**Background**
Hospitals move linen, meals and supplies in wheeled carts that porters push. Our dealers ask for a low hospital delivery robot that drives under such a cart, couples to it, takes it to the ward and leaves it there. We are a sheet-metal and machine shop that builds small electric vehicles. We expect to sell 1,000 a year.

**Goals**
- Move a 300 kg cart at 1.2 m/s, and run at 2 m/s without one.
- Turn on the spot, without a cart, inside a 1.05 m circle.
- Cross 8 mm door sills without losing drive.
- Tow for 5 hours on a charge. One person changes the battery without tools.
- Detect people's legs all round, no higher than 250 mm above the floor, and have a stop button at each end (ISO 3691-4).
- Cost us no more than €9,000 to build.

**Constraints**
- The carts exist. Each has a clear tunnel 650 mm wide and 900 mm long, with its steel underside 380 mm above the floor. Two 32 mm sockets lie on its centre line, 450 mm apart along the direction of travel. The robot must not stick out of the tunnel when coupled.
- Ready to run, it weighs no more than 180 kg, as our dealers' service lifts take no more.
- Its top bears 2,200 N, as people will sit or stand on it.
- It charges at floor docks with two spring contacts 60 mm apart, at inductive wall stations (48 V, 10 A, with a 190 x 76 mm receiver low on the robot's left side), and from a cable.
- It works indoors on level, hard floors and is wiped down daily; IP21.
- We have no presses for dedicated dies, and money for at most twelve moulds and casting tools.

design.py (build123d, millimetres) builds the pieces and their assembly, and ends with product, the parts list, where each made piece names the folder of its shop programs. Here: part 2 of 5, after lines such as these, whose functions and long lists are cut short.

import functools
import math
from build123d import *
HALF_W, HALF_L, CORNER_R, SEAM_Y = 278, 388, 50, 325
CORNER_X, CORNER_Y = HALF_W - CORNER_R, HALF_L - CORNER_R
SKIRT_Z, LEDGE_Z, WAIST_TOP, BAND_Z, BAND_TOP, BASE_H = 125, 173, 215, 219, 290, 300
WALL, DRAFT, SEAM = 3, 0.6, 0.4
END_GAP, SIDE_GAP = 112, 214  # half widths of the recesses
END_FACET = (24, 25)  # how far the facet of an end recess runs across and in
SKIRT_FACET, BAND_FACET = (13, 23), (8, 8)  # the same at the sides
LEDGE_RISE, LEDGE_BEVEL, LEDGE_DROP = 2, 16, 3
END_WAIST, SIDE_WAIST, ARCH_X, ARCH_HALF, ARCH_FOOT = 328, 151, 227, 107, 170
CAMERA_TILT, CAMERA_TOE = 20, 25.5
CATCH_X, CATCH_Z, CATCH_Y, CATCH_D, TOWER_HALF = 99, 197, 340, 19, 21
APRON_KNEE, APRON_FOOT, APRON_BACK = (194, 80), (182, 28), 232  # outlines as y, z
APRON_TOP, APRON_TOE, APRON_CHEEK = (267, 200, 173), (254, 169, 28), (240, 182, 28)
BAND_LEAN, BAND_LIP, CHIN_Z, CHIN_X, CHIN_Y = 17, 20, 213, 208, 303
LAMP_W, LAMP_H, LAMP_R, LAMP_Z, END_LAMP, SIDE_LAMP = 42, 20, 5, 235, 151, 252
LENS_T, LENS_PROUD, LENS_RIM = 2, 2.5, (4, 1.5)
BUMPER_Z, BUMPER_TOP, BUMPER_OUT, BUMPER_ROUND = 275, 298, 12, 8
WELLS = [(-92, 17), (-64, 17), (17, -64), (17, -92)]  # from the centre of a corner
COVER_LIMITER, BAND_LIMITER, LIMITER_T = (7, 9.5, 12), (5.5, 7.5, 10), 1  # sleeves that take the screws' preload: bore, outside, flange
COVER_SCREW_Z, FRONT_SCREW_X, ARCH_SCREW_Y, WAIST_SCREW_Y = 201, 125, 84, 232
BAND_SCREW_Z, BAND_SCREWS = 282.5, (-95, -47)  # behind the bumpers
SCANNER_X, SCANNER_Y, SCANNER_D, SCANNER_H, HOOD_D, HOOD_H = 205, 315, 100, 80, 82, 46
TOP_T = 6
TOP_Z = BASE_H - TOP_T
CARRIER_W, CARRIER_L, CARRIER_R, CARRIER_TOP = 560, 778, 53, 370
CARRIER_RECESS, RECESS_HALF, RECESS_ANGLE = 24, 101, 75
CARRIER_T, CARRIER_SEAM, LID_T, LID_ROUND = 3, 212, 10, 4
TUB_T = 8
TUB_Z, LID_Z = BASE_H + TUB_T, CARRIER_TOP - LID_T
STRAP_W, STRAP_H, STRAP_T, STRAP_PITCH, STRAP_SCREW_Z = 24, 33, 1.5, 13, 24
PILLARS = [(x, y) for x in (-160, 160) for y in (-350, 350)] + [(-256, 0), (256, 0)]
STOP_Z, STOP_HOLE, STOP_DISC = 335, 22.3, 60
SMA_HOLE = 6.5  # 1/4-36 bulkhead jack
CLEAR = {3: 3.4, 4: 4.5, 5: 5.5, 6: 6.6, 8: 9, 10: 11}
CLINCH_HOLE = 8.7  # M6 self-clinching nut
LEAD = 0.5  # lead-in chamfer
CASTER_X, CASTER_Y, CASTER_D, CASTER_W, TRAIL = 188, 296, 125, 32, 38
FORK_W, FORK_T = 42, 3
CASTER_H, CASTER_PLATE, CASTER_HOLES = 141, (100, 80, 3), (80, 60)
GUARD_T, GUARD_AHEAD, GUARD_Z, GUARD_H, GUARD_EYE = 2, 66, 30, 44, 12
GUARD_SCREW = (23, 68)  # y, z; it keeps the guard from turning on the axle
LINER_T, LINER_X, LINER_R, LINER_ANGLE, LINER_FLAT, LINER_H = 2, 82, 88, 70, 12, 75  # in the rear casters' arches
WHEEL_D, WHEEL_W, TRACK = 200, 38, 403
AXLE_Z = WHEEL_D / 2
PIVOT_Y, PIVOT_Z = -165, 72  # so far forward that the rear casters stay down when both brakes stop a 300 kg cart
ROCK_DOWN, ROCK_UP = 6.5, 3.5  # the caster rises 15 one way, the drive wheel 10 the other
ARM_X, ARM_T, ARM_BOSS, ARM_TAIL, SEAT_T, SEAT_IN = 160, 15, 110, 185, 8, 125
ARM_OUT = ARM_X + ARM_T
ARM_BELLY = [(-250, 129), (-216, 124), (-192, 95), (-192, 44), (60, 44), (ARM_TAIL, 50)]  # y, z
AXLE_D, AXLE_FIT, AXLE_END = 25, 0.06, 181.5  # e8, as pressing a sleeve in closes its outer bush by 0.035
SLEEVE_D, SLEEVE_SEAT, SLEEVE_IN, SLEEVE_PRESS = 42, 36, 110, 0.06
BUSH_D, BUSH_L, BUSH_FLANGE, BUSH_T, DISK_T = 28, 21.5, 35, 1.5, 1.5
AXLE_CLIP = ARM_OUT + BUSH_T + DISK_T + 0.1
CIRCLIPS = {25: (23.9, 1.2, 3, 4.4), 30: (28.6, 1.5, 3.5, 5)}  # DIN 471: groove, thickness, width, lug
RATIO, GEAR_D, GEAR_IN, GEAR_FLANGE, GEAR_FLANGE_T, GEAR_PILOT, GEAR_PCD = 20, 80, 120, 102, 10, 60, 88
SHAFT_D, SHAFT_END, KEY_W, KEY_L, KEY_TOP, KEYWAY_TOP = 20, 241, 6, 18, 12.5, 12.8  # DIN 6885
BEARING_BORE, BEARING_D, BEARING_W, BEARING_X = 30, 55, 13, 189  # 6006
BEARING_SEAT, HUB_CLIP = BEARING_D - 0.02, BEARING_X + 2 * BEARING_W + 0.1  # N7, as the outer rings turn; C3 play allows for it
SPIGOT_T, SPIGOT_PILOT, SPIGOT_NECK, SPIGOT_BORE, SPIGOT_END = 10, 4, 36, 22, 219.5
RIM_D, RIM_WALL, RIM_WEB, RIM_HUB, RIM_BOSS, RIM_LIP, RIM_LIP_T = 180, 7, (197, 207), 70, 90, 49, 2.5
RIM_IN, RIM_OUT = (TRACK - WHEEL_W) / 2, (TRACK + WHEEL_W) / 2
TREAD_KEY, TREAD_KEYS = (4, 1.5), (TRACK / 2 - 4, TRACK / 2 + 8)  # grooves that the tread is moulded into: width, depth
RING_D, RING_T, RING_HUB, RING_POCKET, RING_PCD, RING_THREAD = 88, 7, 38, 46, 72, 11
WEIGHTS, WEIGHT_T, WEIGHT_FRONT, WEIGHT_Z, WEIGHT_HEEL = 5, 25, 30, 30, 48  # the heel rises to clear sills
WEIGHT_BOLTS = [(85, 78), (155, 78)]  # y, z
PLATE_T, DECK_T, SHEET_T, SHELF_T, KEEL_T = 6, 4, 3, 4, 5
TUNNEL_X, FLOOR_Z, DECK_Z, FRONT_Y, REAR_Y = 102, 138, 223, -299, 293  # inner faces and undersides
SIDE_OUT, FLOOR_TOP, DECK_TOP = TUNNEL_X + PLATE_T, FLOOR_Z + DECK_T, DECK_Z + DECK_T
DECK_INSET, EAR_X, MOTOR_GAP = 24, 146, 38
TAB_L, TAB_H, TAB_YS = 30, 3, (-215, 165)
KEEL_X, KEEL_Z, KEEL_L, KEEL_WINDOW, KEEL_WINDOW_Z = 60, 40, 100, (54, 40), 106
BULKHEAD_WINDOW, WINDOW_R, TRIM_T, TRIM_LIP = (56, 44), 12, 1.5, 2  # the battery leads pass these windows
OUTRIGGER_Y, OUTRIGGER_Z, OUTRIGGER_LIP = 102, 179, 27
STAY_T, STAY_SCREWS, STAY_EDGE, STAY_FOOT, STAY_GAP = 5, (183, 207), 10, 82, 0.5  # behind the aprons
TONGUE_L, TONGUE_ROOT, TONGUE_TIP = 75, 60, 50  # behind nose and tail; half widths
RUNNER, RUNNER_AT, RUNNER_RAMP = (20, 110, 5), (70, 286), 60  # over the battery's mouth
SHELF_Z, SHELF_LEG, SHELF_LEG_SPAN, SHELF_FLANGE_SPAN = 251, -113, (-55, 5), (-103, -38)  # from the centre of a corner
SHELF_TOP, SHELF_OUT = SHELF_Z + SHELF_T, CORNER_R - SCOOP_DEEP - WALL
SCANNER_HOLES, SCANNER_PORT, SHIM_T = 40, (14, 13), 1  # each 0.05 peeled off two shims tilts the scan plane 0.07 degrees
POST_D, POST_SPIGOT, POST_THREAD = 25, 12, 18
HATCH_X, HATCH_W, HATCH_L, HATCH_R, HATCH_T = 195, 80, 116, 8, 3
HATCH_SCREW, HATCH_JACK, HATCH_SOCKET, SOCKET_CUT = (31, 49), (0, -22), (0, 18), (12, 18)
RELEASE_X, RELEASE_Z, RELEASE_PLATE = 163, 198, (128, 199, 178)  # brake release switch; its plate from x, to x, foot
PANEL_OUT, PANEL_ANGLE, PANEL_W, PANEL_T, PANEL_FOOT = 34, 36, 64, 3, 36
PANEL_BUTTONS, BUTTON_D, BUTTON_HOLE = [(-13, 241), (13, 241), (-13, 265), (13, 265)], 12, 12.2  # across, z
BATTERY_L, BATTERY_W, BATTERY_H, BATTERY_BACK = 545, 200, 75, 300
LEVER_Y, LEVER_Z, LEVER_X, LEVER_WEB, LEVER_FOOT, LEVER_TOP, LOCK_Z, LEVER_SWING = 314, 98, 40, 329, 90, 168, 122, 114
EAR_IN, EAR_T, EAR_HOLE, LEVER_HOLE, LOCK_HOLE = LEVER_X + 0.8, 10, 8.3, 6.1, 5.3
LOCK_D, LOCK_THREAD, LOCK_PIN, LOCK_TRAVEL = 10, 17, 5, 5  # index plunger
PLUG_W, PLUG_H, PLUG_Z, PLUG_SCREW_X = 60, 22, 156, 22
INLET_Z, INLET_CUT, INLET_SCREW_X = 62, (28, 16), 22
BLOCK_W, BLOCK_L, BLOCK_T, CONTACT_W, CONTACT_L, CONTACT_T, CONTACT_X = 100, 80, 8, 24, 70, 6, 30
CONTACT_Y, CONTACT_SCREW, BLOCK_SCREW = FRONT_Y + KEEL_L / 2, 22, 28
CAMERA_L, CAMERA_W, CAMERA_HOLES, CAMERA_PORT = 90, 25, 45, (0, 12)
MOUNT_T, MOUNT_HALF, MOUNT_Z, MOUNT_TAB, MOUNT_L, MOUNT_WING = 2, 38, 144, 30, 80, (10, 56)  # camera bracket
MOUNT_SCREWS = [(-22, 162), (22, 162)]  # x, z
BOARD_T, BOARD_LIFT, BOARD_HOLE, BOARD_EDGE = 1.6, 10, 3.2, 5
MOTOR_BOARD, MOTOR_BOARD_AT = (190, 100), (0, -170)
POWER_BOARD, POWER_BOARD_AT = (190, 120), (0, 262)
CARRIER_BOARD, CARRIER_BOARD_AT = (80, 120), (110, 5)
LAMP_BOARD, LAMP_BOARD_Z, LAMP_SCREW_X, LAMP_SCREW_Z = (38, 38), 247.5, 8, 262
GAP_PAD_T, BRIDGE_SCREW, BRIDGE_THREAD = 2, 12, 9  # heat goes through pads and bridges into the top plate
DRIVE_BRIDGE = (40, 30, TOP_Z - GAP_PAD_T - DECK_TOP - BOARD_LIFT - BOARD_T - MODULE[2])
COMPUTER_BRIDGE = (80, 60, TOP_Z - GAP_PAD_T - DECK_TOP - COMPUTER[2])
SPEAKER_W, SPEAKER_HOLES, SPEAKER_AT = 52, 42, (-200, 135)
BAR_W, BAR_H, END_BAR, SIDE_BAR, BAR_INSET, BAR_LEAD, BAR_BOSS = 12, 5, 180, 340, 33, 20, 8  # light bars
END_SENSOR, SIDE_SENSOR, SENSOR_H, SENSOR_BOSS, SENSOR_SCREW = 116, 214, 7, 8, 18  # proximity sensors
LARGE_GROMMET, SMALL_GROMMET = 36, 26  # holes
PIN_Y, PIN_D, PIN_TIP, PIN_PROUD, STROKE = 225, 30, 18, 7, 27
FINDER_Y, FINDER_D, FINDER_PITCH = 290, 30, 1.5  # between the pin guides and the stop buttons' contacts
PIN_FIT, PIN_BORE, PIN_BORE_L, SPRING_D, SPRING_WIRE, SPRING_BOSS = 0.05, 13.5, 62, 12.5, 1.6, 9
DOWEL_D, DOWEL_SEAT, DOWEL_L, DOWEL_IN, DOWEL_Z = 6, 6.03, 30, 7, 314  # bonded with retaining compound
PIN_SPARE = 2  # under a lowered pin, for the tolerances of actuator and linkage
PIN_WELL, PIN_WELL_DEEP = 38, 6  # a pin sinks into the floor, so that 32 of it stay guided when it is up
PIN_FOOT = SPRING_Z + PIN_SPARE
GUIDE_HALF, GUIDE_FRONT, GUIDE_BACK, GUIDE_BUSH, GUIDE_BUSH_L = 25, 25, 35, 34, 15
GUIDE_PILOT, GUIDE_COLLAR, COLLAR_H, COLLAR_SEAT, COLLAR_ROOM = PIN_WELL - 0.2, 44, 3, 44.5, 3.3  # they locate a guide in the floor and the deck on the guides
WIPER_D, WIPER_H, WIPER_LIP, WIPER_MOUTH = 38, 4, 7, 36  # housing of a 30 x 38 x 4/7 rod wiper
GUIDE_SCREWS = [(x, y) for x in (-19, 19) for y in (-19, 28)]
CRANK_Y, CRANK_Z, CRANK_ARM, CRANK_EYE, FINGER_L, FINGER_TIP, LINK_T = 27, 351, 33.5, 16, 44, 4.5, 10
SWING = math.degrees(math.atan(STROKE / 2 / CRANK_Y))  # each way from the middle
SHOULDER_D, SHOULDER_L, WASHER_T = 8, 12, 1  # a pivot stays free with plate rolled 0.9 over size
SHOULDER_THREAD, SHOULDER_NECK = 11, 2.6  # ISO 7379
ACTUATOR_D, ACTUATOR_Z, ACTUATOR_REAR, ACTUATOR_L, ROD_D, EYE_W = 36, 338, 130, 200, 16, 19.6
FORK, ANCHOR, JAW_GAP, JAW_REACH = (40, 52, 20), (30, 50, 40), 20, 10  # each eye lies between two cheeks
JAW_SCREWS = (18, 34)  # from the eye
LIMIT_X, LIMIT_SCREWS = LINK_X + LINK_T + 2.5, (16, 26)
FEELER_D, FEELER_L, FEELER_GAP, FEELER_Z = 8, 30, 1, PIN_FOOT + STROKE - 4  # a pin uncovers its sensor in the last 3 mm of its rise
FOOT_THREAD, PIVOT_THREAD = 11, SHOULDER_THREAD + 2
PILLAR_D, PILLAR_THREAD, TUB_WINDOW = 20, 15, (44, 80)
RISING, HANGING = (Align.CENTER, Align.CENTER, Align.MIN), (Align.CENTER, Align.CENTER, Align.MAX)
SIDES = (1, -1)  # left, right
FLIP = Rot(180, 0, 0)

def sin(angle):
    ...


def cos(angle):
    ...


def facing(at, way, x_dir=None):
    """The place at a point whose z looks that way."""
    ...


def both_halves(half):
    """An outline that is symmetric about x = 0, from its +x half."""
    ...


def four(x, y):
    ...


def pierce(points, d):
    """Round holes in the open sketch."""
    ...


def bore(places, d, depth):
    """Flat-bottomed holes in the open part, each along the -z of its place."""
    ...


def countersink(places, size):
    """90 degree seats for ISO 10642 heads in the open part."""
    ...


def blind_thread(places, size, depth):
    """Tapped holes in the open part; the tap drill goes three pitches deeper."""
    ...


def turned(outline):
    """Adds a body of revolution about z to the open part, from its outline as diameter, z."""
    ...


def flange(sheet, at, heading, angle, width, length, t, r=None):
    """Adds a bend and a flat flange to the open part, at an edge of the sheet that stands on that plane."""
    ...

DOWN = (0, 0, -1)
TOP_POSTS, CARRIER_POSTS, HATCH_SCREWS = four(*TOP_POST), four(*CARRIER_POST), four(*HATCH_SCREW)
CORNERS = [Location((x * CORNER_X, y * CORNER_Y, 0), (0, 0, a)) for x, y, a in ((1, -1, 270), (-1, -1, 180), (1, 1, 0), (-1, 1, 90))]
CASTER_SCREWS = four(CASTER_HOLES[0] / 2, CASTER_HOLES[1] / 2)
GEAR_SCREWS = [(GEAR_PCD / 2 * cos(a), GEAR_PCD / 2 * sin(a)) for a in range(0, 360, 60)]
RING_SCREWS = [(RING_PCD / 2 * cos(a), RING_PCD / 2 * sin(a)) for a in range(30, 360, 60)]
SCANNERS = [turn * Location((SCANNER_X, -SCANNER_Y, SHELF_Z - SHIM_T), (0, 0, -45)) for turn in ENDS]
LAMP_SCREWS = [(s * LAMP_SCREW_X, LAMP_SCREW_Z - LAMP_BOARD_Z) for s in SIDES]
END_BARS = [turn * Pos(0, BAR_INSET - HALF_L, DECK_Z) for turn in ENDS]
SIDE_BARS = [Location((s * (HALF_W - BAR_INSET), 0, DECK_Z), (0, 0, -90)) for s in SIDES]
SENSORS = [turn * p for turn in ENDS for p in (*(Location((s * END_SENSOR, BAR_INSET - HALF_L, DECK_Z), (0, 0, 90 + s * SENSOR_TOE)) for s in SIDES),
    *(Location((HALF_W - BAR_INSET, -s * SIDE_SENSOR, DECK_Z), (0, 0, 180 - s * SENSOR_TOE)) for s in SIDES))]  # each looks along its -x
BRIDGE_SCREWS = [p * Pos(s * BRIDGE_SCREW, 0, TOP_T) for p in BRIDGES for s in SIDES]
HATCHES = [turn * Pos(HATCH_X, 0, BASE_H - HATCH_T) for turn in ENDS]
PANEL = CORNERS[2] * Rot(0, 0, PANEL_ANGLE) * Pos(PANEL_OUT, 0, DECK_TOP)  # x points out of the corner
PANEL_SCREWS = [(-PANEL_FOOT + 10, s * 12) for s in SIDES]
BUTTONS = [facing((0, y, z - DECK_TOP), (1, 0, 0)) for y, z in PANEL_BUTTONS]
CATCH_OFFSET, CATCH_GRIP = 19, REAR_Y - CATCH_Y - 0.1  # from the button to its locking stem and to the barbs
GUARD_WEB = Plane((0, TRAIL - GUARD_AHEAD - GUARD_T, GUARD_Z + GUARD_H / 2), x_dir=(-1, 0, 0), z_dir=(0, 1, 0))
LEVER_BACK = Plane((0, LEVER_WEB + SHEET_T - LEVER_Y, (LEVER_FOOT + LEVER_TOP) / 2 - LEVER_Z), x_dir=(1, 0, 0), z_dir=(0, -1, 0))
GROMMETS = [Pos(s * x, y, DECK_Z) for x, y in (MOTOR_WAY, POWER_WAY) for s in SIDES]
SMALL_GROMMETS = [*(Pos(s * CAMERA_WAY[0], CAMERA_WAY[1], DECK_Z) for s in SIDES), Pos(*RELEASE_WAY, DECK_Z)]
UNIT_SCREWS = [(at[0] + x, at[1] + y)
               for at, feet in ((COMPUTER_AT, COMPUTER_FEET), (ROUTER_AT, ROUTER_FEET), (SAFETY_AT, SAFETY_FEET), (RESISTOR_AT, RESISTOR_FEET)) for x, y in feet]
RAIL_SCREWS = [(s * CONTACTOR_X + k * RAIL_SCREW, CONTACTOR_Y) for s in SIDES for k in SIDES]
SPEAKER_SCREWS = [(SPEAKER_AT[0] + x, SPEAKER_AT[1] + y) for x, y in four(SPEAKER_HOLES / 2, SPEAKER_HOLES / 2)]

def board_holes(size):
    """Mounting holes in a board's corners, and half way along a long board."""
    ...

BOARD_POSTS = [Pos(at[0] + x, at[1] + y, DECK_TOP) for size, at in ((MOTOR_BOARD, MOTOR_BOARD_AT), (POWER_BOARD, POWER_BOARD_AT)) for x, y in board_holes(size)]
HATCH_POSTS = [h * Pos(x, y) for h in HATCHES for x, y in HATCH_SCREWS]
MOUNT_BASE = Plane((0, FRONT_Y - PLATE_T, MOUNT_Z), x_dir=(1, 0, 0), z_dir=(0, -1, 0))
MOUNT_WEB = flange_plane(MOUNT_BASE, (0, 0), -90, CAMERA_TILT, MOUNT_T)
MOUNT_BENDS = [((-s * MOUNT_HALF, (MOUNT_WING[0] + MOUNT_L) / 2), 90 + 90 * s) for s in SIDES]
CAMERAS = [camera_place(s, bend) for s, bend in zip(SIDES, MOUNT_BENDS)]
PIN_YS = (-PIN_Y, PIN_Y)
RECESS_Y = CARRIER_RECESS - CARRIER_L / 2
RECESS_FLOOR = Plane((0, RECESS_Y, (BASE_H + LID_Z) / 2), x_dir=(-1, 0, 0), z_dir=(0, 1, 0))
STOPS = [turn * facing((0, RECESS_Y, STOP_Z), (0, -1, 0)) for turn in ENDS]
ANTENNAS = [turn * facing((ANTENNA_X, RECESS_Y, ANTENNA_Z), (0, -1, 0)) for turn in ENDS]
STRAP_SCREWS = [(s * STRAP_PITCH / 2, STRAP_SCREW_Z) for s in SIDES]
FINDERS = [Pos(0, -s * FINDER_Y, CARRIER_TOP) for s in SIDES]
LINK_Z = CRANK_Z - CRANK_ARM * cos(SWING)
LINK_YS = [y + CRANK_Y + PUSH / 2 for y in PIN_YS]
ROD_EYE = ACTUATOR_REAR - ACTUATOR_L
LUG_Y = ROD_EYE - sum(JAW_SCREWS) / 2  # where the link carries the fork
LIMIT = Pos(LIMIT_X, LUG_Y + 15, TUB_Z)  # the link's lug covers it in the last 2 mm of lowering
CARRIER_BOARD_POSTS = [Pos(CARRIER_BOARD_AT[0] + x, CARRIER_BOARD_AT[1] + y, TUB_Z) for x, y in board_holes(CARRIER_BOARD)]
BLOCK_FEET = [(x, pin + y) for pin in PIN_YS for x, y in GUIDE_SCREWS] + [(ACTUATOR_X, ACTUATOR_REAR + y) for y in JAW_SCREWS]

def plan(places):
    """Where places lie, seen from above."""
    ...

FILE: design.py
def lens_skin():
    with BuildPart() as skin:
        with BuildSketch(Plane.XY.offset(-WALL - LENS_T)):
            RectangleRounded(LAMP_W + 2 * LENS_RIM[0], LAMP_H + 2 * LENS_RIM[1], LAMP_R)
        extrude(amount=LENS_T, taper=1)
        with BuildSketch(Plane.XY.offset(-WALL)):
            RectangleRounded(LAMP_W + 0.2, LAMP_H + 0.2, LAMP_R + 0.1)
        extrude(amount=WALL + LENS_PROUD, taper=1)
        fillet(skin.edges().group_by(Axis.Z)[-1], LENS_T)
    return skin.part


def make_lens():
    """Its origin lies in the band's outer face."""
    with BuildPart() as lens:
        add(lens_skin())
        with BuildSketch(Plane.XY.offset(-WALL - LENS_T)):
            RectangleRounded(LAMP_W - 2 * LENS_T, LAMP_H - 2 * LENS_T, LAMP_R - LENS_T)
        extrude(amount=WALL + LENS_PROUD, taper=1, mode=Mode.SUBTRACT)
    return lens.part


# ---------------------------------------------------------------- chassis
# Plates lie on XY: those along the robot as y, z, those across it as x, z.
def corners_at(sketch, *points):
    return [v for v in sketch.vertices() if any(math.dist((v.X, v.Y), p) < 0.01 for p in points)]


def make_side_plate():
    lobe = [(PIVOT_Y - 55, FLOOR_Z), (PIVOT_Y - 22, PIVOT_Z - 28), (PIVOT_Y + 22, PIVOT_Z - 28), (-MOTOR_GAP, FLOOR_Z + 8), (MOTOR_GAP - 8, FLOOR_Z + 8),
            (MOTOR_GAP, FLOOR_Z)]
    with BuildPart() as plate:
        with BuildSketch() as outline:
            Polygon((FRONT_Y, FLOOR_Z), *lobe, (REAR_Y, FLOOR_Z), (REAR_Y, DECK_Z), (FRONT_Y, DECK_Z), align=None)
            fillet(corners_at(outline, *lobe[:4]), 20)
            with Locations(*[(y, DECK_Z) for y in TAB_YS]):  # locate the deck
                Rectangle(TAB_L, 2 * TAB_H)
            pierce([(PIVOT_Y, PIVOT_Z)], AXLE_D)
            pierce([(s * WAIST_SCREW_Y, COVER_SCREW_Z) for s in SIDES], 6)
        extrude(amount=PLATE_T)
    return plate.part


def make_front_plate():
    """The undersides of its ears stop the bogies."""
    stop = PIVOT_Z + (CASTER_H + SEAT_T - PIVOT_Z + (PIVOT_Y - FRONT_Y + PLATE_T) * sin(ROCK_DOWN)) / cos(ROCK_DOWN)
    half = [(KEEL_X + 5, KEEL_Z - 4), (KEEL_X + 5, FLOOR_Z - 10), (SIDE_OUT + 6, FLOOR_Z), (SIDE_OUT + 6, stop), (EAR_X, stop), (EAR_X, CHIN_Z - 3),
            (SIDE_OUT + 6, CHIN_Z - 3), (SIDE_OUT + 6, DECK_Z)]
    with BuildPart() as plate:
        with BuildSketch() as outline:
            Polygon(*both_halves(half), align=None)
            fillet(outline.vertices(), 3)
            pierce([(s * FRONT_SCREW_X, COVER_SCREW_Z) for s in SIDES], 6)
            pierce(MOUNT_SCREWS, 5)
        extrude(amount=PLATE_T)
    return plate.part


def make_rear_bulkhead():
    """A frame round the battery's mouth, with a rib over each rear caster."""
    seat, tip = CASTER_H + SEAT_T, CASTER_X + CASTER_PLATE[0] / 2 - 6
    half = [(LINER_X, KEEL_Z - 4), (LINER_X, LEVER_Z), (SIDE_OUT + 14, FLOOR_Z - 6), (SIDE_OUT + 14, seat), (tip, seat), (tip, seat + 10), (EAR_X, seat + 15),
            (EAR_X, CHIN_Z - 3), (SIDE_OUT + 20, CHIN_Z - 3), (SIDE_OUT + 20, DECK_Z), (TUNNEL_X, DECK_Z), (TUNNEL_X, FLOOR_TOP - 1)]
    with BuildPart() as plate:
        with BuildSketch() as outline:
            Polygon(*both_halves(half), align=None)
            fillet(outline.vertices(), 3)
            pierce([(s * (CATCH_X + CATCH_OFFSET), CATCH_Z) for s in SIDES], 8.2)
            with Locations((0, KEEL_WINDOW_Z)):  # battery leads
                RectangleRounded(*BULKHEAD_WINDOW, WINDOW_R, mode=Mode.SUBTRACT)
            with Locations((0, INLET_Z)):
                RectangleRounded(INLET_CUT[0] + 0.6, INLET_CUT[1] + 0.6, 3, mode=Mode.SUBTRACT)
            pierce([(s * INLET_SCREW_X, INLET_Z) for s in SIDES], 4)
        extrude(amount=PLATE_T)
    return plate.part


def make_front_floor():
    """Its lip stops the battery."""
    start = BATTERY_BACK - BATTERY_L + DECK_T
    with BuildPart() as floor:
        with Locations((0, start)):
            Box(2 * TUNNEL_X, -MOTOR_GAP - 16 - start, DECK_T, align=(Align.CENTER, Align.MIN, Align.MIN))
        flange(Plane.XY, (0, start), -90, 90, 80, 30, DECK_T)
    return floor.part


def make_rear_floor():
    with BuildPart() as floor:
        with Locations((0, REAR_Y)):
            Box(2 * TUNNEL_X, REAR_Y - MOTOR_GAP, DECK_T, align=(Align.CENTER, Align.MAX, Align.MIN))
    return floor.part


def keel(floor_holes):
    half = KEEL_X - 2 * KEEL_T
    with BuildPart() as channel:
        with BuildSketch():
            Rectangle(2 * half, KEEL_L)
            for points, d in floor_holes:
                pierce(points, d)
        extrude(amount=KEEL_T)
        for s in SIDES:
            wall = flange(Plane.XY, (s * half, 0), 90 - 90 * s, 90, KEEL_L, FLOOR_Z - KEEL_Z - 2 * KEEL_T, KEEL_T)
            with BuildSketch(wall):
                with Locations((0, KEEL_WINDOW_Z - KEEL_Z - 2 * KEEL_T)):
                    RectangleRounded(*KEEL_WINDOW, WINDOW_R)
            extrude(amount=KEEL_T, mode=Mode.SUBTRACT)
    return channel.part


def make_front_keel():
    return keel([(four(CONTACT_X, CONTACT_SCREW), 22), ([(0, s * BLOCK_SCREW) for s in SIDES], 5)])


def make_rear_keel():
    return keel([([(0, 0)], 10)])


def make_outrigger():
    """It props the deck over a drive wheel and takes a side cover's screw; it fits either way up."""
    reach, high = ARCH_X - WALL - SIDE_OUT - 2 * SHEET_T, DECK_Z - OUTRIGGER_Z
    with BuildPart() as bracket:
        Box(reach, high, SHEET_T, align=(Align.MIN, Align.CENTER, Align.MIN))
        lip = flange(Plane.XY, (reach, 0), 0, 90, high, OUTRIGGER_LIP - 2 * SHEET_T, SHEET_T)
        bore([lip.location * Pos(0, OUTRIGGER_Y - ARCH_SCREW_Y - 2 * SHEET_T, SHEET_T)], CLINCH_HOLE, SHEET_T)
        bore([(x - SIDE_OUT, 0, SHEET_T) for x in STAY_SCREWS], CLINCH_HOLE, SHEET_T)
    return bracket.part


def make_apron_stay():
    """It hangs from an outrigger, outside the tyre, and backs a side cover's ledge and apron; it comes off for a bogie to pass."""
    inner, outer, top, shoulder = STAY_SCREWS[0] - STAY_EDGE, STAY_SCREWS[1] + STAY_EDGE, COVER_SCREW_Z + STAY_EDGE, LEDGE_Z + LEDGE_RISE - WALL - STAY_GAP
    lean = (APRON_TOP[0] - APRON_TOE[0]) / (APRON_TOP[2] - APRON_TOE[2])
    edge = [(APRON_TOE[0] + (z - APRON_TOE[2]) * lean - WALL - STAY_GAP, z) for z in (STAY_FOOT, shoulder)]
    with BuildPart() as stay:
        with BuildSketch() as outline:
            Polygon(*edge, (outer, shoulder), (outer, top), (inner, top), (inner, OUTRIGGER_Z), (ARCH_X, SKIRT_Z + 10), (APRON_BACK, STAY_FOOT), align=None)
            fillet(outline.vertices(), 4)
            pierce([(x, COVER_SCREW_Z) for x in STAY_SCREWS], CLEAR[6])
        extrude(amount=STAY_T / 2, both=True)
    return stay.part


def make_arch_liner():
    """It curves round a rear caster's sweep and shields the weights and the battery leads; it fits either way up."""
    with BuildPart() as liner:
        Box(LINER_FLAT, LINER_H, LINER_T, align=(Align.MIN, Align.CENTER, Align.MIN))
        flange(Plane.XY, (LINER_FLAT, 0), 0, LINER_ANGLE, LINER_H, LINER_FLAT, LINER_T, LINER_R)
    return liner.part


def make_cover_tongue():
    """It reaches into the foot of an end cover and takes a kick there."""
    with BuildPart() as tongue:
        with BuildSketch() as outline:
            Polygon(*both_halves([(TONGUE_ROOT, 0), (TONGUE_TIP, TONGUE_L)]), align=None)
            fillet(outline.vertices().group_by(Axis.Y)[-1], 8)
        extrude(amount=DECK_T)
    return tongue.part


def make_battery_runner():
    """It keeps a pack that is lifted by its handle off the light bar and the band, and leads it back in."""
    wide, long, high = RUNNER
    ramp = high / 2 * math.tan(math.radians(RUNNER_RAMP))
    with BuildPart() as runner:
        with BuildSketch(Plane.YZ):
            Polygon((-long / 2, -high / 2), (long / 2 - ramp, -high / 2), (long / 2 + ramp, high / 2), (-long / 2, high / 2), align=None)
        extrude(amount=wide / 2, both=True)
    return runner.part


def make_corner_shelf():
    """It carries a bumper, two bands, two lamp boards and, in two corners, a scanner."""
    t, (a, b), (c, d) = SHELF_T, SHELF_LEG_SPAN, SHELF_FLANGE_SPAN
    out, back = SHELF_OUT - 2 * t, SHELF_LEG + 2 * t
    with BuildPart() as shelf:
        with BuildSketch():
            Polygon((back, a), (a, back), (out, back), (out, -12), (-12, out), (back, out), align=None)
            pierce(WELLS, CLINCH_HOLE)
            pierce([(SCANNER_X - CORNER_X + x, SCANNER_Y - CORNER_Y + y) for x, y in four(SCANNER_HOLES / 2, SCANNER_HOLES / 2)], CLEAR[5])
        extrude(amount=t)
        for swap in SIDES:
            heading = 45 - 45 * swap
            leg = flange(Plane.XY, (back, (a + b) / 2)[::swap], heading + 180, -90, b - a, SHELF_Z - DECK_TOP - t, t)
            with Locations(leg.location * Pos(0, SHELF_Z - DECK_TOP - t)):  # its tab in the deck
                Box(TAB_L, 2 * TAB_H, t, align=RISING)
            flange(Plane.XY, (out, (c + d) / 2)[::swap], heading, 90, d - c, BAND_TOP - 0.5 - SHELF_Z - 2 * t, t)
            way = (*(1, 0)[::swap], 0)
            lamps = {lamp + s * LAMP_SCREW_X for lamp in (END_LAMP - CORNER_X, SIDE_LAMP - CORNER_Y) for s in SIDES}
            bore([facing((*(SHELF_OUT, v)[::swap], BAND_SCREW_Z - SHELF_Z), way) for v in BAND_SCREWS], 4, t)
            bore([facing((*(SHELF_OUT, v)[::swap], LAMP_SCREW_Z - SHELF_Z), way) for v in lamps], 3, t)
    return shelf.part


def make_deck():
    with BuildPart() as deck:
        with BuildSketch():
            RectangleRounded(2 * (HALF_W - DECK_INSET), 2 * (HALF_L - DECK_INSET), CORNER_R - DECK_INSET)
            with Locations(*[Pos(0, 0, SHIM_T - SHELF_Z) * p * Pos(SCANNER_D / 2, 0) for p in SCANNERS]):
                RectangleRounded(2 * SCANNER_D + 6, SCANNER_D + 6, 18, mode=Mode.SUBTRACT)
            with Locations(*[(s * (TUNNEL_X + PLATE_T / 2), y) for s in SIDES for y in TAB_YS]):
                Rectangle(PLATE_T + 0.3, TAB_L + 0.3, mode=Mode.SUBTRACT)
            for swap in SIDES:
                with Locations(*[c * Pos(*(SHELF_LEG + SHELF_T / 2, sum(SHELF_LEG_SPAN) / 2)[::swap]) for c in CORNERS]):
                    Rectangle(*(SHELF_T + 0.3, TAB_L + 0.3)[::swap], mode=Mode.SUBTRACT)
            with Locations(*plan(p * Pos(0, -BAR_W / 2) for p in END_BARS)):
                Rectangle(END_BAR + 1, 2 * BAR_W, mode=Mode.SUBTRACT)
            pierce(TOP_POSTS + CARRIER_POSTS, POST_SPIGOT + 0.3)
            pierce(plan(GROMMETS), LARGE_GROMMET)
            pierce(plan(SMALL_GROMMETS), SMALL_GROMMET)
            pierce(plan(SENSORS), SENSOR_BOSS + 0.3)
            pierce(plan(p * Pos(SENSOR_SCREW, 0) for p in SENSORS), CLEAR[3])
            pierce(plan(p * Pos(SIDE_BAR / 2 - BAR_LEAD, 0) for p in SIDE_BARS), BAR_BOSS + 0.5)
            pierce([SPEAKER_AT] + [(SPEAKER_AT[0] + 15 * cos(a), SPEAKER_AT[1] + 15 * sin(a)) for a in range(0, 360, 60)], 10)
            pierce(plan(PANEL * Pos(x, y) for x, y in PANEL_SCREWS), CLEAR[3])
            pierce(plan(BOARD_POSTS + HATCH_POSTS) + SPEAKER_SCREWS, 3)
            pierce(UNIT_SCREWS + RAIL_SCREWS, 4)
        extrude(amount=DECK_T)
    return deck.part


def make_post():
    high = TOP_Z - DECK_TOP
    with BuildPart() as post:
        turned([(0, -TAB_H), (POST_SPIGOT - 1, -TAB_H), (POST_SPIGOT, LEAD - TAB_H), (POST_SPIGOT, 0), (POST_D, 0), (POST_D, high - LEAD), (POST_D - 1, high), (0, high)])
        blind_thread([(0, 0, high)], 8, POST_THREAD)
    return post.part


def caster_seat(half_outline):
    with BuildPart() as seat:
        with BuildSketch() as outline:
            Polygon(*half_outline, align=None)
            fillet(outline.vertices(), 4)
            pierce(CASTER_SCREWS, 8)
        extrude(amount=SEAT_T / 2, both=True)
    return seat.part


def make_rear_seat():
    x, y = CASTER_PLATE[0] / 2, CASTER_PLATE[1] / 2 + 2
    return caster_seat([(x + 2, y), (-x - 2, y), (-x - 2, REAR_Y - CASTER_Y), (SIDE_OUT - CASTER_X, REAR_Y - CASTER_Y), (SIDE_OUT - CASTER_X, -y - 14), (x + 2, -y)])


def make_switch_plate():
    left, right, foot = RELEASE_PLATE
    with BuildPart() as plate:
        with BuildSketch():
            with Locations((left, foot)):
                Rectangle(right - left, DECK_Z - foot, align=Align.MIN)
            pierce([(RELEASE_X, RELEASE_Z)], STOP_HOLE)
        extrude(amount=SHEET_T)
    return plate.part


def make_lever_ear():
    root = REAR_Y + PLATE_T
    with BuildPart() as ear:
        with BuildSketch() as outline:
            with Locations((root, LEVER_Z - 14)):
                Rectangle(LEVER_Y + 13 - root, LOCK_Z - LEVER_Z + 27, align=Align.MIN)
            fillet(outline.vertices().group_by(Axis.X)[-1], 8)
            pierce([(LEVER_Y, LEVER_Z)], EAR_HOLE)
            pierce([(LEVER_Y, LOCK_Z)], LOCK_D)
        extrude(amount=EAR_T)
    return ear.part


def make_battery_lever():
    """A channel that swings the connector onto the battery; its origin is its pivot."""
    half, high = LEVER_X - 2 * SHEET_T, LEVER_TOP - LEVER_FOOT
    with BuildPart() as lever:
        with Locations(LEVER_BACK):
            Box(2 * half, high, SHEET_T, align=RISING)
        for s in SIDES:
            flange(LEVER_BACK, (s * half, 0), 90 - 90 * s, 90, high, LEVER_WEB - SHEET_T - LEVER_Y + 9, SHEET_T)
            bore([facing((s * LEVER_X, 0, 0), (s, 0, 0))], LEVER_HOLE, SHEET_T)
            bore([facing((s * LEVER_X, 0, LOCK_Z - LEVER_Z), (s, 0, 0))], LOCK_HOLE, SHEET_T)
            bore([facing((s * PLUG_SCREW_X, LEVER_BACK.origin.Y, PLUG_Z - LEVER_Z), (0, 1, 0))], CLEAR[4], SHEET_T)
    return lever.part


def make_camera_bracket():
    with BuildPart() as bracket:
        with Locations(MOUNT_BASE):
            Box(2 * MOUNT_HALF, MOUNT_TAB, MOUNT_T, align=(Align.CENTER, Align.MIN, Align.MIN))
        flange(MOUNT_BASE, (0, 0), -90, CAMERA_TILT, 2 * MOUNT_HALF, MOUNT_L, MOUNT_T)
        for bend in MOUNT_BENDS:
            flange(MOUNT_WEB, *bend, CAMERA_TOE, MOUNT_L - MOUNT_WING[0], MOUNT_WING[1], MOUNT_T)
        bore([facing((x, MOUNT_BASE.origin.Y, z), (0, 1, 0)) for x, z in MOUNT_SCREWS], CLEAR[5], MOUNT_T)
        bore([p * Pos(s * CAMERA_HOLES / 2, 0) for p in CAMERAS for s in SIDES], CLEAR[3], MOUNT_T)
    return bracket.part


def make_control_panel():
    t = PANEL_T
    with BuildPart() as panel:
        with Locations((-2 * t, 0)):
            Box(PANEL_FOOT - 2 * t, PANEL_W, t, align=(Align.MAX, Align.CENTER, Align.MIN))
        flange(Plane.XY, (-2 * t, 0), 0, 90, PANEL_W, BUMPER_Z + 2 - DECK_TOP - 2 * t, t)
        bore(BUTTONS, BUTTON_HOLE, t)
        bore([(x, y, t) for x, y in PANEL_SCREWS], 3, t)
    return panel.part


def make_contact_block():
    with BuildPart() as block:
        with BuildSketch():
            RectangleRounded(BLOCK_W, BLOCK_L, 6)
            pierce(four(CONTACT_X, CONTACT_SCREW) + [(0, s * BLOCK_SCREW) for s in SIDES], BAND_LIMITER[1])
        extrude(amount=BLOCK_T)
    return block.part


def make_charging_contact():
    with BuildPart() as contact:
        with BuildSketch():
            RectangleRounded(CONTACT_W, CONTACT_L, 8)
            pierce([(0, s * CONTACT_SCREW) for s in SIDES], CLEAR[5])
        extrude(amount=CONTACT_T)
        countersink([(0, s * CONTACT_SCREW, CONTACT_T) for s in SIDES], 5)
    return contact.part


def make_top_plate():
    end = [(END_GAP, HALF_L), (END_GAP - END_FACET[0], HALF_L - END_FACET[1])]
    side = [(HALF_W - BAND_FACET[1], SIDE_GAP - BAND_FACET[0]), (HALF_W, SIDE_GAP)]
    quarter = [*side, (HALF_W, HALF_L), *end]
    with BuildPart() as plate:
        with BuildSketch() as outline:
            Polygon(*both_halves([(x, -y) for x, y in reversed(quarter)] + quarter), align=None)
            fillet(corners_at(outline, *four(HALF_W, HALF_L)), CORNER_R)
            with Locations(*plan(HATCHES)):
                RectangleRounded(HATCH_W + 1, HATCH_L + 1, HATCH_R + 0.5, mode=Mode.SUBTRACT)
            pierce(TOP_POSTS + CARRIER_POSTS, CLEAR[8])
            pierce(plan(BRIDGE_SCREWS), CLEAR[4])
        extrude(amount=TOP_T)
        countersink([(x, y, TOP_T) for x, y in TOP_POSTS], 8)
        countersink([(x, y, TOP_T) for x, y in plan(BRIDGE_SCREWS)], 4)
    return plate.part


def heat_bridge(size):
    """It hangs from the top plate, at z = 0."""
    with BuildPart() as bridge:
        Box(*size, align=HANGING)
        blind_thread([(s * BRIDGE_SCREW, 0) for s in SIDES], 4, BRIDGE_THREAD)
    return bridge.part


def make_drive_bridge():
    return heat_bridge(DRIVE_BRIDGE)


def make_computer_bridge():
    return heat_bridge(COMPUTER_BRIDGE)


def make_compartment_cover():
    with BuildPart() as cover:
        with BuildSketch():
            RectangleRounded(HATCH_W, HATCH_L, HATCH_R)
            pierce(HATCH_SCREWS, CLEAR[3])
            pierce([HATCH_JACK], SMA_HOLE)
            with Locations(HATCH_SOCKET):
                Rectangle(SOCKET_CUT[0] + 0.2, SOCKET_CUT[1] + 0.2, mode=Mode.SUBTRACT)
        extrude(amount=HATCH_T)
        countersink([(x, y, HATCH_T) for x, y in HATCH_SCREWS], 3)
    return cover.part


# ---------------------------------------------------------------- bogies
# Turned pieces stand on z, which is measured outward from the robot's middle. Outlines are diameter, z.
def tail_top(y):
    """The height at which a bogie's tail lands flat under the battery floor at the end of its travel."""
    return PIVOT_Z + (FLOOR_Z - PIVOT_Z - (y - PIVOT_Y) * sin(ROCK_UP)) / cos(ROCK_UP)


def make_bogie_arm():
    with BuildPart() as arm:
        with BuildSketch() as outline:
            Polygon(*ARM_BELLY, (ARM_TAIL, tail_top(ARM_TAIL)), (0, tail_top(0)), (0, CASTER_H), (ARM_BELLY[0][0], CASTER_H), align=None)
            fillet(corners_at(outline, *ARM_BELLY[1:5]), 26)
            fillet(outline.vertices().group_by(Axis.X)[-1], 10)
            with Locations((0, AXLE_Z)):
                Circle(ARM_BOSS / 2)
            pierce([(0, AXLE_Z)], GEAR_PILOT)
            pierce([(PIVOT_Y, PIVOT_Z)], SLEEVE_SEAT)
            pierce([(y, AXLE_Z + z) for y, z in GEAR_SCREWS], CLEAR[6])
            pierce(WEIGHT_BOLTS, 10)
        extrude(amount=ARM_T)
    return arm.part


def make_front_seat():
    x, y, arm = CASTER_PLATE[0] / 2 + 2, CASTER_PLATE[1] / 2 + 1, ARM_X - CASTER_X
    return caster_seat([(x, -y), (x, y), (arm + ARM_T + 10, 2.5 * y), (arm - 10, 2.5 * y), (SEAT_IN - CASTER_X, y), (SEAT_IN - CASTER_X, -y)])


def groove(size, at):
    """Cuts the DIN 471 groove whose ring lies from z = at outward, away from z = 0."""
    floor, thick = CIRCLIPS[size][:2]
    revolve(Face.make_rect(3, thick + 0.1, Plane.XZ).translate((floor / 2 + 1.5, 0, at + math.copysign(thick + 0.1, at) / 2)), Axis.Z, mode=Mode.SUBTRACT)


def make_bogie_axle():
    with BuildPart() as axle:
        Cylinder((AXLE_D - AXLE_FIT) / 2, 2 * AXLE_END)
        chamfer(axle.edges().filter_by(GeomType.CIRCLE), LEAD)
        for s in SIDES:
            groove(AXLE_D, s * AXLE_CLIP)
    return axle.part


SLEEVE_OUTSIDE = [(SLEEVE_SEAT - 1, ARM_OUT), (SLEEVE_SEAT + SLEEVE_PRESS, ARM_OUT - 1.5), (SLEEVE_SEAT + SLEEVE_PRESS, ARM_X), (SLEEVE_D, ARM_X), (SLEEVE_D, SLEEVE_IN)]
SLEEVE_INSIDE = [(BUSH_D + 1, ARM_OUT), (BUSH_D, ARM_OUT - LEAD), (BUSH_D, SLEEVE_IN + LEAD), (BUSH_D + 1, SLEEVE_IN)]


def make_pivot_sleeve():
    with BuildPart() as sleeve:
        turned(SLEEVE_OUTSIDE + SLEEVE_INSIDE[::-1])
    return sleeve.part


SPIGOT_FRONT = [(BEARING_BORE - 1, SPIGOT_END), (BEARING_BORE, SPIGOT_END - LEAD), (BEARING_BORE, BEARING_X), (SPIGOT_NECK, BEARING_X),
                (SPIGOT_NECK, ARM_OUT + SPIGOT_T), (GEAR_FLANGE, ARM_OUT + SPIGOT_T)]
SPIGOT_BACK = [(GEAR_PILOT - 1, ARM_OUT - SPIGOT_PILOT), (GEAR_PILOT - 0.04, ARM_OUT - SPIGOT_PILOT + LEAD), (GEAR_PILOT - 0.04, ARM_OUT), (GEAR_FLANGE, ARM_OUT)]


def make_hub_spigot():
    """The wheel's bearings sit on it; the gearbox shaft passes through."""
    with BuildPart() as spigot:
        turned([(SPIGOT_BORE, SPIGOT_END), *SPIGOT_FRONT, *SPIGOT_BACK[::-1], (SPIGOT_BORE, ARM_OUT - SPIGOT_PILOT)])
        groove(BEARING_BORE, HUB_CLIP)
        bore([(x, y, ARM_OUT + SPIGOT_T) for x, y in GEAR_SCREWS], CLEAR[6], SPIGOT_T)
    return spigot.part


RIM_BORE = [(BEARING_D + 1, RIM_OUT), (BEARING_SEAT, RIM_OUT - LEAD), (BEARING_SEAT, BEARING_X), (RIM_LIP, BEARING_X), (RIM_LIP, BEARING_X - RIM_LIP_T)]
RIM_OUTER_DISH = [(RIM_BOSS, RIM_OUT), (RIM_BOSS + 2, RIM_WEB[1]), (RIM_D - 2 * RIM_WALL - 2, RIM_WEB[1]), (RIM_D - 2 * RIM_WALL, RIM_OUT)]
RIM_INNER_DISH = [(RIM_D - 2 * RIM_WALL, RIM_IN), (RIM_D - 2 * RIM_WALL - 2, RIM_WEB[0]), (RIM_HUB + 2, RIM_WEB[0]), (RIM_HUB, BEARING_X - RIM_LIP_T)]


def rim_body(outline):
    """A dished wheel body with its web's corners rounded as cast."""
    with BuildPart() as body:
        with BuildSketch(Plane.XZ) as section:
            Polygon(*[(d / 2, z) for d, z in outline], align=None)
            fillet(corners_at(section, *[(d / 2, z) for d, z in RIM_OUTER_DISH[1:3] + RIM_INNER_DISH[1:3]]), 3)
        revolve(axis=Axis.Z)
    return body.part


def tread_keys():
    wide, deep = TREAD_KEY
    return [ring(RIM_D - 2 * deep, RIM_D + 2, wide, z - wide / 2) for z in TREAD_KEYS]


def make_wheel_rim():
    with BuildPart() as rim:
        add(rim_body([*RIM_BORE[::-1], *RIM_OUTER_DISH, (RIM_D, RIM_OUT), (RIM_D, RIM_IN), *RIM_INNER_DISH]))
        add(tread_keys(), mode=Mode.SUBTRACT)
        blind_thread([(x, y, RIM_OUT) for x, y in RING_SCREWS], 6, RING_THREAD)
    return rim.part


def make_tyre():
    with BuildPart() as tyre:
        with BuildSketch(Plane.XZ) as section:
            with Locations((RIM_D / 2, RIM_IN)):
                Rectangle((WHEEL_D - RIM_D) / 2, WHEEL_W, align=Align.MIN)
            fillet(section.vertices().group_by(Axis.X)[-1], 5)
        revolve(axis=Axis.Z)
        add(tread_keys())
    return tyre.part


RING_FRONT = [(RING_HUB - 2, SHAFT_END), (RING_HUB, SHAFT_END - 1), (RING_HUB, RIM_OUT + RING_T), (RING_D, RIM_OUT + RING_T)]
RING_BACK = [(BEARING_D - 1, HUB_CLIP), (BEARING_SEAT - 0.05, HUB_CLIP + LEAD), (BEARING_SEAT - 0.05, RIM_OUT), (RING_D, RIM_OUT)]
RING_INSIDE = [(RING_POCKET, HUB_CLIP), (RING_POCKET, RIM_OUT + 1), (SHAFT_D + 1, RIM_OUT + 1), (SHAFT_D, RIM_OUT + 1 + LEAD), (SHAFT_D, SHAFT_END)]


def make_drive_ring():
    """It is keyed to the gearbox shaft, screwed to the wheel, and traps the bearings' outer rings."""
    with BuildPart() as ring:
        turned(RING_FRONT + RING_BACK[::-1] + RING_INSIDE)
        with Locations((0, 0, RIM_OUT)):
            Box(KEYWAY_TOP, KEY_W, SHAFT_END - RIM_OUT, align=(Align.MIN, Align.CENTER, Align.MIN), mode=Mode.SUBTRACT)
        bore([(x, y, RIM_OUT + RING_T) for x, y in RING_SCREWS], CLEAR[6], RING_T)
    return ring.part

def make_traction_weight():
    """Five of them behind each gearbox press the drive wheel down, as the cart stays on its own casters."""
    with BuildPart() as weight:
        with BuildSketch() as outline:
            Polygon((WEIGHT_FRONT, WEIGHT_Z), (ARM_TAIL, WEIGHT_HEEL), (ARM_TAIL, tail_top(ARM_TAIL)), (WEIGHT_FRONT, tail_top(WEIGHT_FRONT)), align=None)
            pierce([(0, AXLE_Z)], GEAR_FLANGE + 4)
            fillet(outline.vertices(), 5)
            pierce(WEIGHT_BOLTS, CLEAR[10])
        extrude(amount=WEIGHT_T)
    return weight.part


def make_toe_guard():
    """A stirrup ahead of a caster's wheel; its origin is on the floor under the swivel."""
    t, half, axle = GUARD_T, FORK_W / 2 - GUARD_T, CASTER_D / 2
    root = TRAIL - GUARD_AHEAD + 12
    with BuildPart() as guard:
        with Locations(GUARD_WEB):
            Box(2 * half, GUARD_H, t, align=RISING)
        for s in SIDES:
            flange(GUARD_WEB, (s * half, 0), 90 - 90 * s, 90, GUARD_H, 12 - t, t)
        with BuildSketch(Plane.YZ.offset(FORK_W / 2), Plane.YZ.offset(-FORK_W / 2 - t)) as leg:
            Polygon((root, GUARD_Z), (TRAIL + GUARD_EYE, axle - GUARD_EYE + 3), (TRAIL + GUARD_EYE, GUARD_Z + GUARD_H), (root, GUARD_Z + GUARD_H), align=None)
            fillet(leg.vertices().group_by(Axis.X)[-1], GUARD_EYE - 1)
            pierce([(TRAIL, axle)], 8.4)
            pierce([GUARD_SCREW], CLEAR[3])
        extrude(amount=t)
    return guard.part


# ---------------------------------------------------------------- carrier
RECESS_RUN = (CARRIER_RECESS - 3 * CARRIER_T * (1 - cos(RECESS_ANGLE))) / sin(RECESS_ANGLE)  # the flat between a recess's two bends
RECESS_END = RECESS_HALF + 3 * CARRIER_T * sin(RECESS_ANGLE) + RECESS_RUN * cos(RECESS_ANGLE)


def carrier_plan(inset):
    """The carrier's outline, or that of the room inside its walls."""
    skew = math.tan(math.radians(RECESS_ANGLE / 2))
    root, lip, corner = (RECESS_HALF + (CARRIER_T + inset) * skew, -RECESS_Y - inset), (RECESS_END + (inset - 2 * CARRIER_T) * skew,
        CARRIER_L / 2 - inset), (CARRIER_W / 2 - inset, CARRIER_L / 2 - inset)
    with BuildSketch() as outline:
        Polygon(*both_halves([(x, -y) for x, y in (root, lip, corner)] + [corner, lip, root]), align=None)
        for point, r in ((corner, CARRIER_R - inset), (lip, 2 * CARRIER_T - inset), (root, CARRIER_T + inset)):
            fillet(corners_at(outline, *four(*point)), r)
    return outline.sketch


def make_carrier_floor():
    with BuildPart() as floor:
        with BuildSketch():
            add(carrier_plan(CARRIER_T + 0.1))
            with Locations(*plan(HATCHES)):
                RectangleRounded(*TUB_WINDOW, 10, mode=Mode.SUBTRACT)
            pierce(CARRIER_POSTS, CLEAR[8])
            pierce(PILLARS, CLEAR[6])
            pierce(BLOCK_FEET, CLEAR[5])
            pierce(plan(CARRIER_BOARD_POSTS + [LIMIT * Pos(x, 0) for x in LIMIT_SCREWS]), 3)
        extrude(amount=TUB_T)
        countersink([facing((x, y, 0), DOWN) for x, y in PILLARS], 6)
        countersink([facing((x, y, 0), DOWN) for x, y in BLOCK_FEET], 5)
        with BuildSketch(*(Plane((0, y, TUB_T)) for y in PIN_YS)):  # a spring stands over the boss in each well
            Circle(PIN_WELL / 2)
            pierce([(0, 0)], SPRING_BOSS)
        extrude(amount=-PIN_WELL_DEEP, mode=Mode.SUBTRACT)
    return floor.part


def make_carrier_end_wall():
    t, high = CARRIER_T, LID_Z - BASE_H
    with BuildPart() as wall:
        with Locations(RECESS_FLOOR):
            Box(2 * RECESS_HALF, high, t, align=RISING)
        for s in SIDES:
            front_run, side_run = CARRIER_W / 2 - CARRIER_R - RECESS_END, CARRIER_L / 2 - CARRIER_R - CARRIER_SEAM - SEAM / 2
            step = flange(RECESS_FLOOR, (s * RECESS_HALF, 0), 90 - 90 * s, -RECESS_ANGLE, high, RECESS_RUN, t)
            front = flange(step, (0, RECESS_RUN), 90, RECESS_ANGLE, high, front_run, t)
            flange(front, (0, front_run), 90, 90, high, side_run, t, CARRIER_R - t)
        bore([facing((s * CARRIER_W / 2, -CARRIER_SEAM - STRAP_PITCH / 2, BASE_H + STRAP_SCREW_Z), (s, 0, 0)) for s in SIDES], 3, t)
        bore(STOPS[:1], STOP_HOLE, t)
        bore(ANTENNAS[:1], SMA_HOLE, t)
    return wall.part


def make_carrier_side_wall():
    with BuildPart() as wall:
        with BuildSketch():
            Rectangle(2 * CARRIER_SEAM - SEAM, LID_Z - BASE_H, align=(Align.CENTER, Align.MIN))
            pierce([(s * (CARRIER_SEAM - STRAP_PITCH / 2), STRAP_SCREW_Z) for s in SIDES], 3)
        extrude(amount=CARRIER_T)
    return wall.part


def make_seam_strap():
    with BuildPart() as strap:
        with BuildSketch():
            RectangleRounded(STRAP_W, STRAP_H, 3, align=(Align.CENTER, Align.MIN))
            pierce(STRAP_SCREWS, CLEAR[3])
        extrude(amount=STRAP_T)
    return strap.part


def make_carrier_deck():
    with BuildPart() as deck:
        extrude(carrier_plan(0), amount=LID_T)
        fillet(deck.edges().group_by(Axis.Z)[-1], LID_ROUND)
        for d, depth in ((WIPER_MOUTH, LID_T), (WIPER_D, COLLAR_H + WIPER_H), (COLLAR_SEAT, COLLAR_ROOM)):
            bore([facing((0, y, 0), DOWN) for y in PIN_YS], d, depth)
        bore([(x, y, LID_T) for x, y in plan(FINDERS)], FINDER_D, LID_T)
        bore([(x, y, LID_T) for x, y in PILLARS], CLEAR[6], LID_T)
        countersink([(x, y, LID_T) for x, y in PILLARS], 6)
    return deck.part


def make_pillar():
    high = LID_Z - TUB_Z
    with BuildPart() as pillar:
        Cylinder(PILLAR_D / 2, high, align=RISING)
        chamfer(pillar.edges().filter_by(GeomType.CIRCLE), LEAD)
        blind_thread([Pos(0, 0, high), FLIP], 6, PILLAR_THREAD)
    return pillar.part


PIN_OUTSIDE = [(PIN_TIP, CARRIER_TOP + PIN_PROUD - PIN_FOOT), (PIN_D - PIN_FIT, CARRIER_TOP - PIN_FOOT), (PIN_D - PIN_FIT, 1), (PIN_D - 2, 0)]


def make_cart_pin():
    with BuildPart() as pin:
        turned([(0, PIN_OUTSIDE[0][1]), *PIN_OUTSIDE, (0, 0)])
        bore([FLIP], PIN_BORE, PIN_BORE_L)
        bore([facing((PIN_D / 2, 0, DOWEL_Z - PIN_FOOT), (1, 0, 0))], DOWEL_SEAT, PIN_D / 2)
    return pin.part


SPRING_L = PIN_SPARE + PIN_BORE_L  # with the pin down


def make_pin_spring():
    with BuildPart() as spring:
        with BuildSketch():
            Circle(SPRING_D / 2)
            pierce([(0, 0)], SPRING_D - 2 * SPRING_WIRE)
        extrude(amount=SPRING_L)
    return spring.part


GUIDE_SLOT = (DOWEL_D + 0.4, DOWEL_Z - TUB_Z - PIN_SPARE, DOWEL_Z + STROKE - TUB_Z - 0.1)  # width and the centres of its ends; the upper one stops the pin


def make_pin_guide():
    high = LID_Z - TUB_Z
    crown = [(0, 0, high + COLLAR_H)]
    with BuildPart() as guide:
        with Locations((0, -GUIDE_FRONT)):
            Box(2 * GUIDE_HALF, GUIDE_FRONT + GUIDE_BACK, high, align=(Align.CENTER, Align.MIN, Align.MIN))
        Cylinder(GUIDE_PILOT / 2, COLLAR_H, align=HANGING)
        Cylinder(GUIDE_COLLAR / 2, high + COLLAR_H, align=RISING)
        bore(crown, GUIDE_BUSH, GUIDE_BUSH_L)
        rims = guide.edges().filter_by(GeomType.CIRCLE).group_by(Axis.Z)
        chamfer(rims[0] + rims[-1], LEAD)
        bore(crown, PIN_D, high + 2 * COLLAR_H)  # H8, greased; the raised pin's foot bears here
        bore([facing((-GUIDE_HALF, 0, FEELER_Z - TUB_Z), (-1, 0, 0))], FEELER_D, GUIDE_HALF)
        width, low, top = GUIDE_SLOT
        with BuildSketch(Plane.YZ):
            SlotCenterPoint((0, (low + top) / 2), (0, top), width)
        extrude(amount=GUIDE_HALF, mode=Mode.SUBTRACT)
        blind_thread([facing((GUIDE_HALF, CRANK_Y, CRANK_Z - TUB_Z), (1, 0, 0))], 6, PIVOT_THREAD)
        blind_thread([facing((x, y, 0), DOWN) for x, y in GUIDE_SCREWS], 5, FOOT_THREAD)
    return guide.part


def jaw(size):
    """Adds a block to the open part whose cheeks take an actuator's eye on the x axis, from -y."""
    with Locations((0, -JAW_REACH, JAW_REACH)):
        Box(*size, align=(Align.CENTER, Align.MIN, Align.MAX))
    Box(JAW_GAP, 2 * JAW_REACH, 2 * size[2], mode=Mode.SUBTRACT)
    bore([facing((size[0] / 2, 0, 0), (1, 0, 0))], SHOULDER_D, size[0])


def make_actuator_anchor():
    with BuildPart() as anchor:
        jaw(ANCHOR)
        blind_thread([facing((0, y, JAW_REACH - ANCHOR[2]), DOWN) for y in JAW_SCREWS], 5, FOOT_THREAD)
    return anchor.part


def make_link_fork():
    with BuildPart() as fork:
        jaw(FORK)
        blind_thread([facing((-FORK[0] / 2, y, 0), (-1, 0, 0)) for y in JAW_SCREWS], 6, PIVOT_THREAD)
    return fork.part


def make_bell_crank():
    """Drawn at half stroke about its pivot; the finger's underside bears on the pin's dowel."""
    sole, r = DOWEL_D / 2 - (CRANK_Z - DOWEL_Z - STROKE / 2) * cos(SWING), CRANK_EYE / 2
    with BuildPart() as crank:
        with BuildSketch() as outline:
            Polygon((-FINGER_L, sole), (0, sole), (0, 0), (-FINGER_L, sole + FINGER_TIP), align=None)
            SlotCenterPoint((0, -CRANK_ARM / 2), (0, 0), CRANK_EYE)
            fillet(corners_at(outline, (-FINGER_L, sole), (-FINGER_L, sole + FINGER_TIP), (-r, sole)), 2)
            pierce([(0, 0)], SHOULDER_D)
            pierce([(0, -CRANK_ARM)], 6)
        extrude(amount=LINK_T)
    return crank.part


def make_link():
    lug = ACTUATOR_Z - LINK_Z
    screws = [(ROD_EYE - y, lug) for y in JAW_SCREWS]
    with BuildPart() as link:
        with BuildSketch() as outline:
            Polygon((LUG_Y - 24, 0), (LUG_Y + 17, 0), (LUG_Y + 17, lug + 10), (LUG_Y - 17, lug + 10), align=None)
            fillet(outline.vertices().group_by(Axis.Y)[-1], 5)
            SlotCenterPoint((sum(LINK_YS) / 2, 0), (LINK_YS[1], 0), CRANK_EYE)
            pierce([(y, 0) for y in LINK_YS], SHOULDER_D)
            pierce(screws, CLEAR[6])
        extrude(amount=LINK_T)
        countersink([(y, z, LINK_T) for y, z in screws], 6)
    return link.part


# ---------------------------------------------------------------- bare circuit boards
def bare_board(size, holes):
    with BuildPart() as board:
        with BuildSketch():
            Rectangle(*size)
            pierce(holes, BOARD_HOLE)
        extrude(amount=BOARD_T)
    return board.part


def make_power_board():
    return bare_board(POWER_BOARD, board_holes(POWER_BOARD))


def make_motor_board():
    return bare_board(MOTOR_BOARD, board_holes(MOTOR_BOARD))


def make_carrier_board():
    return bare_board(CARRIER_BOARD, board_holes(CARRIER_BOARD))


def make_lamp_board():
    return bare_board(LAMP_BOARD, LAMP_SCREWS)


# ---------------------------------------------------------------- bought: fasteners and bearings
@functools.cache
def screw(standard):
    """A screw such as "ISO4762 M6x16": its origin is under the head, or on top of a countersunk one, and its shank points to -z."""
    kind, sizes = standard.split(" M")
    d, length = map(int, sizes.split("x"))
    with BuildPart() as part:
        shank = [(0, -length), (0.8 * d, -length), (d, 0.1 * d - length)]
        if kind == "ISO10642":
            top = 0
            turned([*shank, (d, -0.62 * d), (2.24 * d, 0), (0, 0)])
        elif kind == "ISO7380":
            head, top = {3: 5.7, 4: 7.6, 5: 9.5, 6: 10.5, 8: 14}[d], 0.55 * d
            turned([*shank, (d, 0), (head, 0), (head, 0.15 * top), (0.85 * head, 0.6 * top), (0.55 * head, top), (0, top)])
        elif kind == "ISO4762":
            head, top = {3: 5.5, 4: 7, 5: 8.5, 6: 10, 8: 13, 10: 16}[d], d
            turned([*shank, (d, 0), (head, 0), (head, top), (0, top)])
        else:
            turned([*shank, (d, 0), (0, 0)])
            extrude(hexagon(13, 0), amount=5.3)
            return part.part
        extrude(hexagon(0.65 * d, top), amount=-0.35 * d, mode=Mode.SUBTRACT)
    return part.part


def hexagon(flats, z):
    return Face(Wire.make_polygon([(flats / 2 / cos(30) * cos(a), flats / 2 / cos(30) * sin(a), z) for a in range(0, 360, 60)]))


@functools.cache
def ring(inner, outer, high, z=0):
    """A washer, spacer, bush, seal or bearing ring."""
    with BuildPart() as part:
        turned([(inner, z), (outer, z), (outer, z + high), (inner, z + high)])
    return part.part


@functools.cache
def nut(d, flats, high):
    with BuildPart() as part:
        extrude(hexagon(flats, 0), amount=high)
        bore([(0, 0, high)], d, high)
    return part.part


@functools.cache
def lock_nut(d):
    """ISO 7040, with its nylon ring on top."""
    flats, metal, high = {5: (8, 4.7, 6.2), 6: (10, 5.2, 7)}[d]
    with BuildPart() as part:
        add(nut(d, flats, metal))
        turned([(d, metal), (0.94 * flats, metal), (0.8 * flats, high), (d, high)])
    return part.part


STANDOFFS = {3: (5.5, 6, 8), 6: (10, 6, 12)}  # across flats, stud, depth of the thread


@functools.cache
def standoff(d, length):
    flats, stud, deep = STANDOFFS[d]
    with BuildPart() as part:
        extrude(hexagon(flats, 0), amount=length)
        Cylinder(d / 2, stud, align=HANGING)
        bore([(0, 0, length)], d, deep)
    return part.part


@functools.cache
def shoulder_screw(length):
    """Its origin is where the shoulder seats."""
    with BuildPart() as part:
        turned([(0, -SHOULDER_THREAD), (4.8, -SHOULDER_THREAD), (6, 0.6 - SHOULDER_THREAD), (6, -SHOULDER_NECK), (4.6, -SHOULDER_NECK), (4.6, 0),
                (SHOULDER_D - 0.04, 0), (SHOULDER_D - 0.04, length), (13, length), (13, length + 5.5), (0, length + 5.5)])
        extrude(hexagon(4, length + 5.5), amount=-3, mode=Mode.SUBTRACT)
    return part.part


@functools.cache
def circlip(size):
    floor, thick, wide, lug = CIRCLIPS[size]
    with BuildPart() as part:
        with BuildSketch():
            with Locations((0, 0.2 * wide)):
                Circle(floor / 2 + 0.8 * wide)
            Rectangle(12, floor / 2 + lug - 1, align=(Align.CENTER, Align.MAX))
            Rectangle(4.2, floor, align=(Align.CENTER, Align.MAX), mode=Mode.SUBTRACT)
            pierce([(0, 0)], floor)
            pierce([(s * 4, 2.8 - floor / 2 - lug) for s in SIDES], 2)
        extrude(amount=thick)
    return part.part


@functools.cache
def limiter(sizes, length=WALL):
    """Its flange stands on z = 0."""
    inner, outer, rim = sizes
    with BuildPart() as part:
        turned([(inner, LIMITER_T), (rim, LIMITER_T), (rim, 0), (outer, 0), (outer, -length), (inner, -length)])
    return part.part


def make_clinch_nut():
    with BuildPart() as part:
        turned([(6, 4), (11, 4), (11, 0), (CLINCH_HOLE, 0), (CLINCH_HOLE, -0.9), (6, -0.9)])
    return part.part
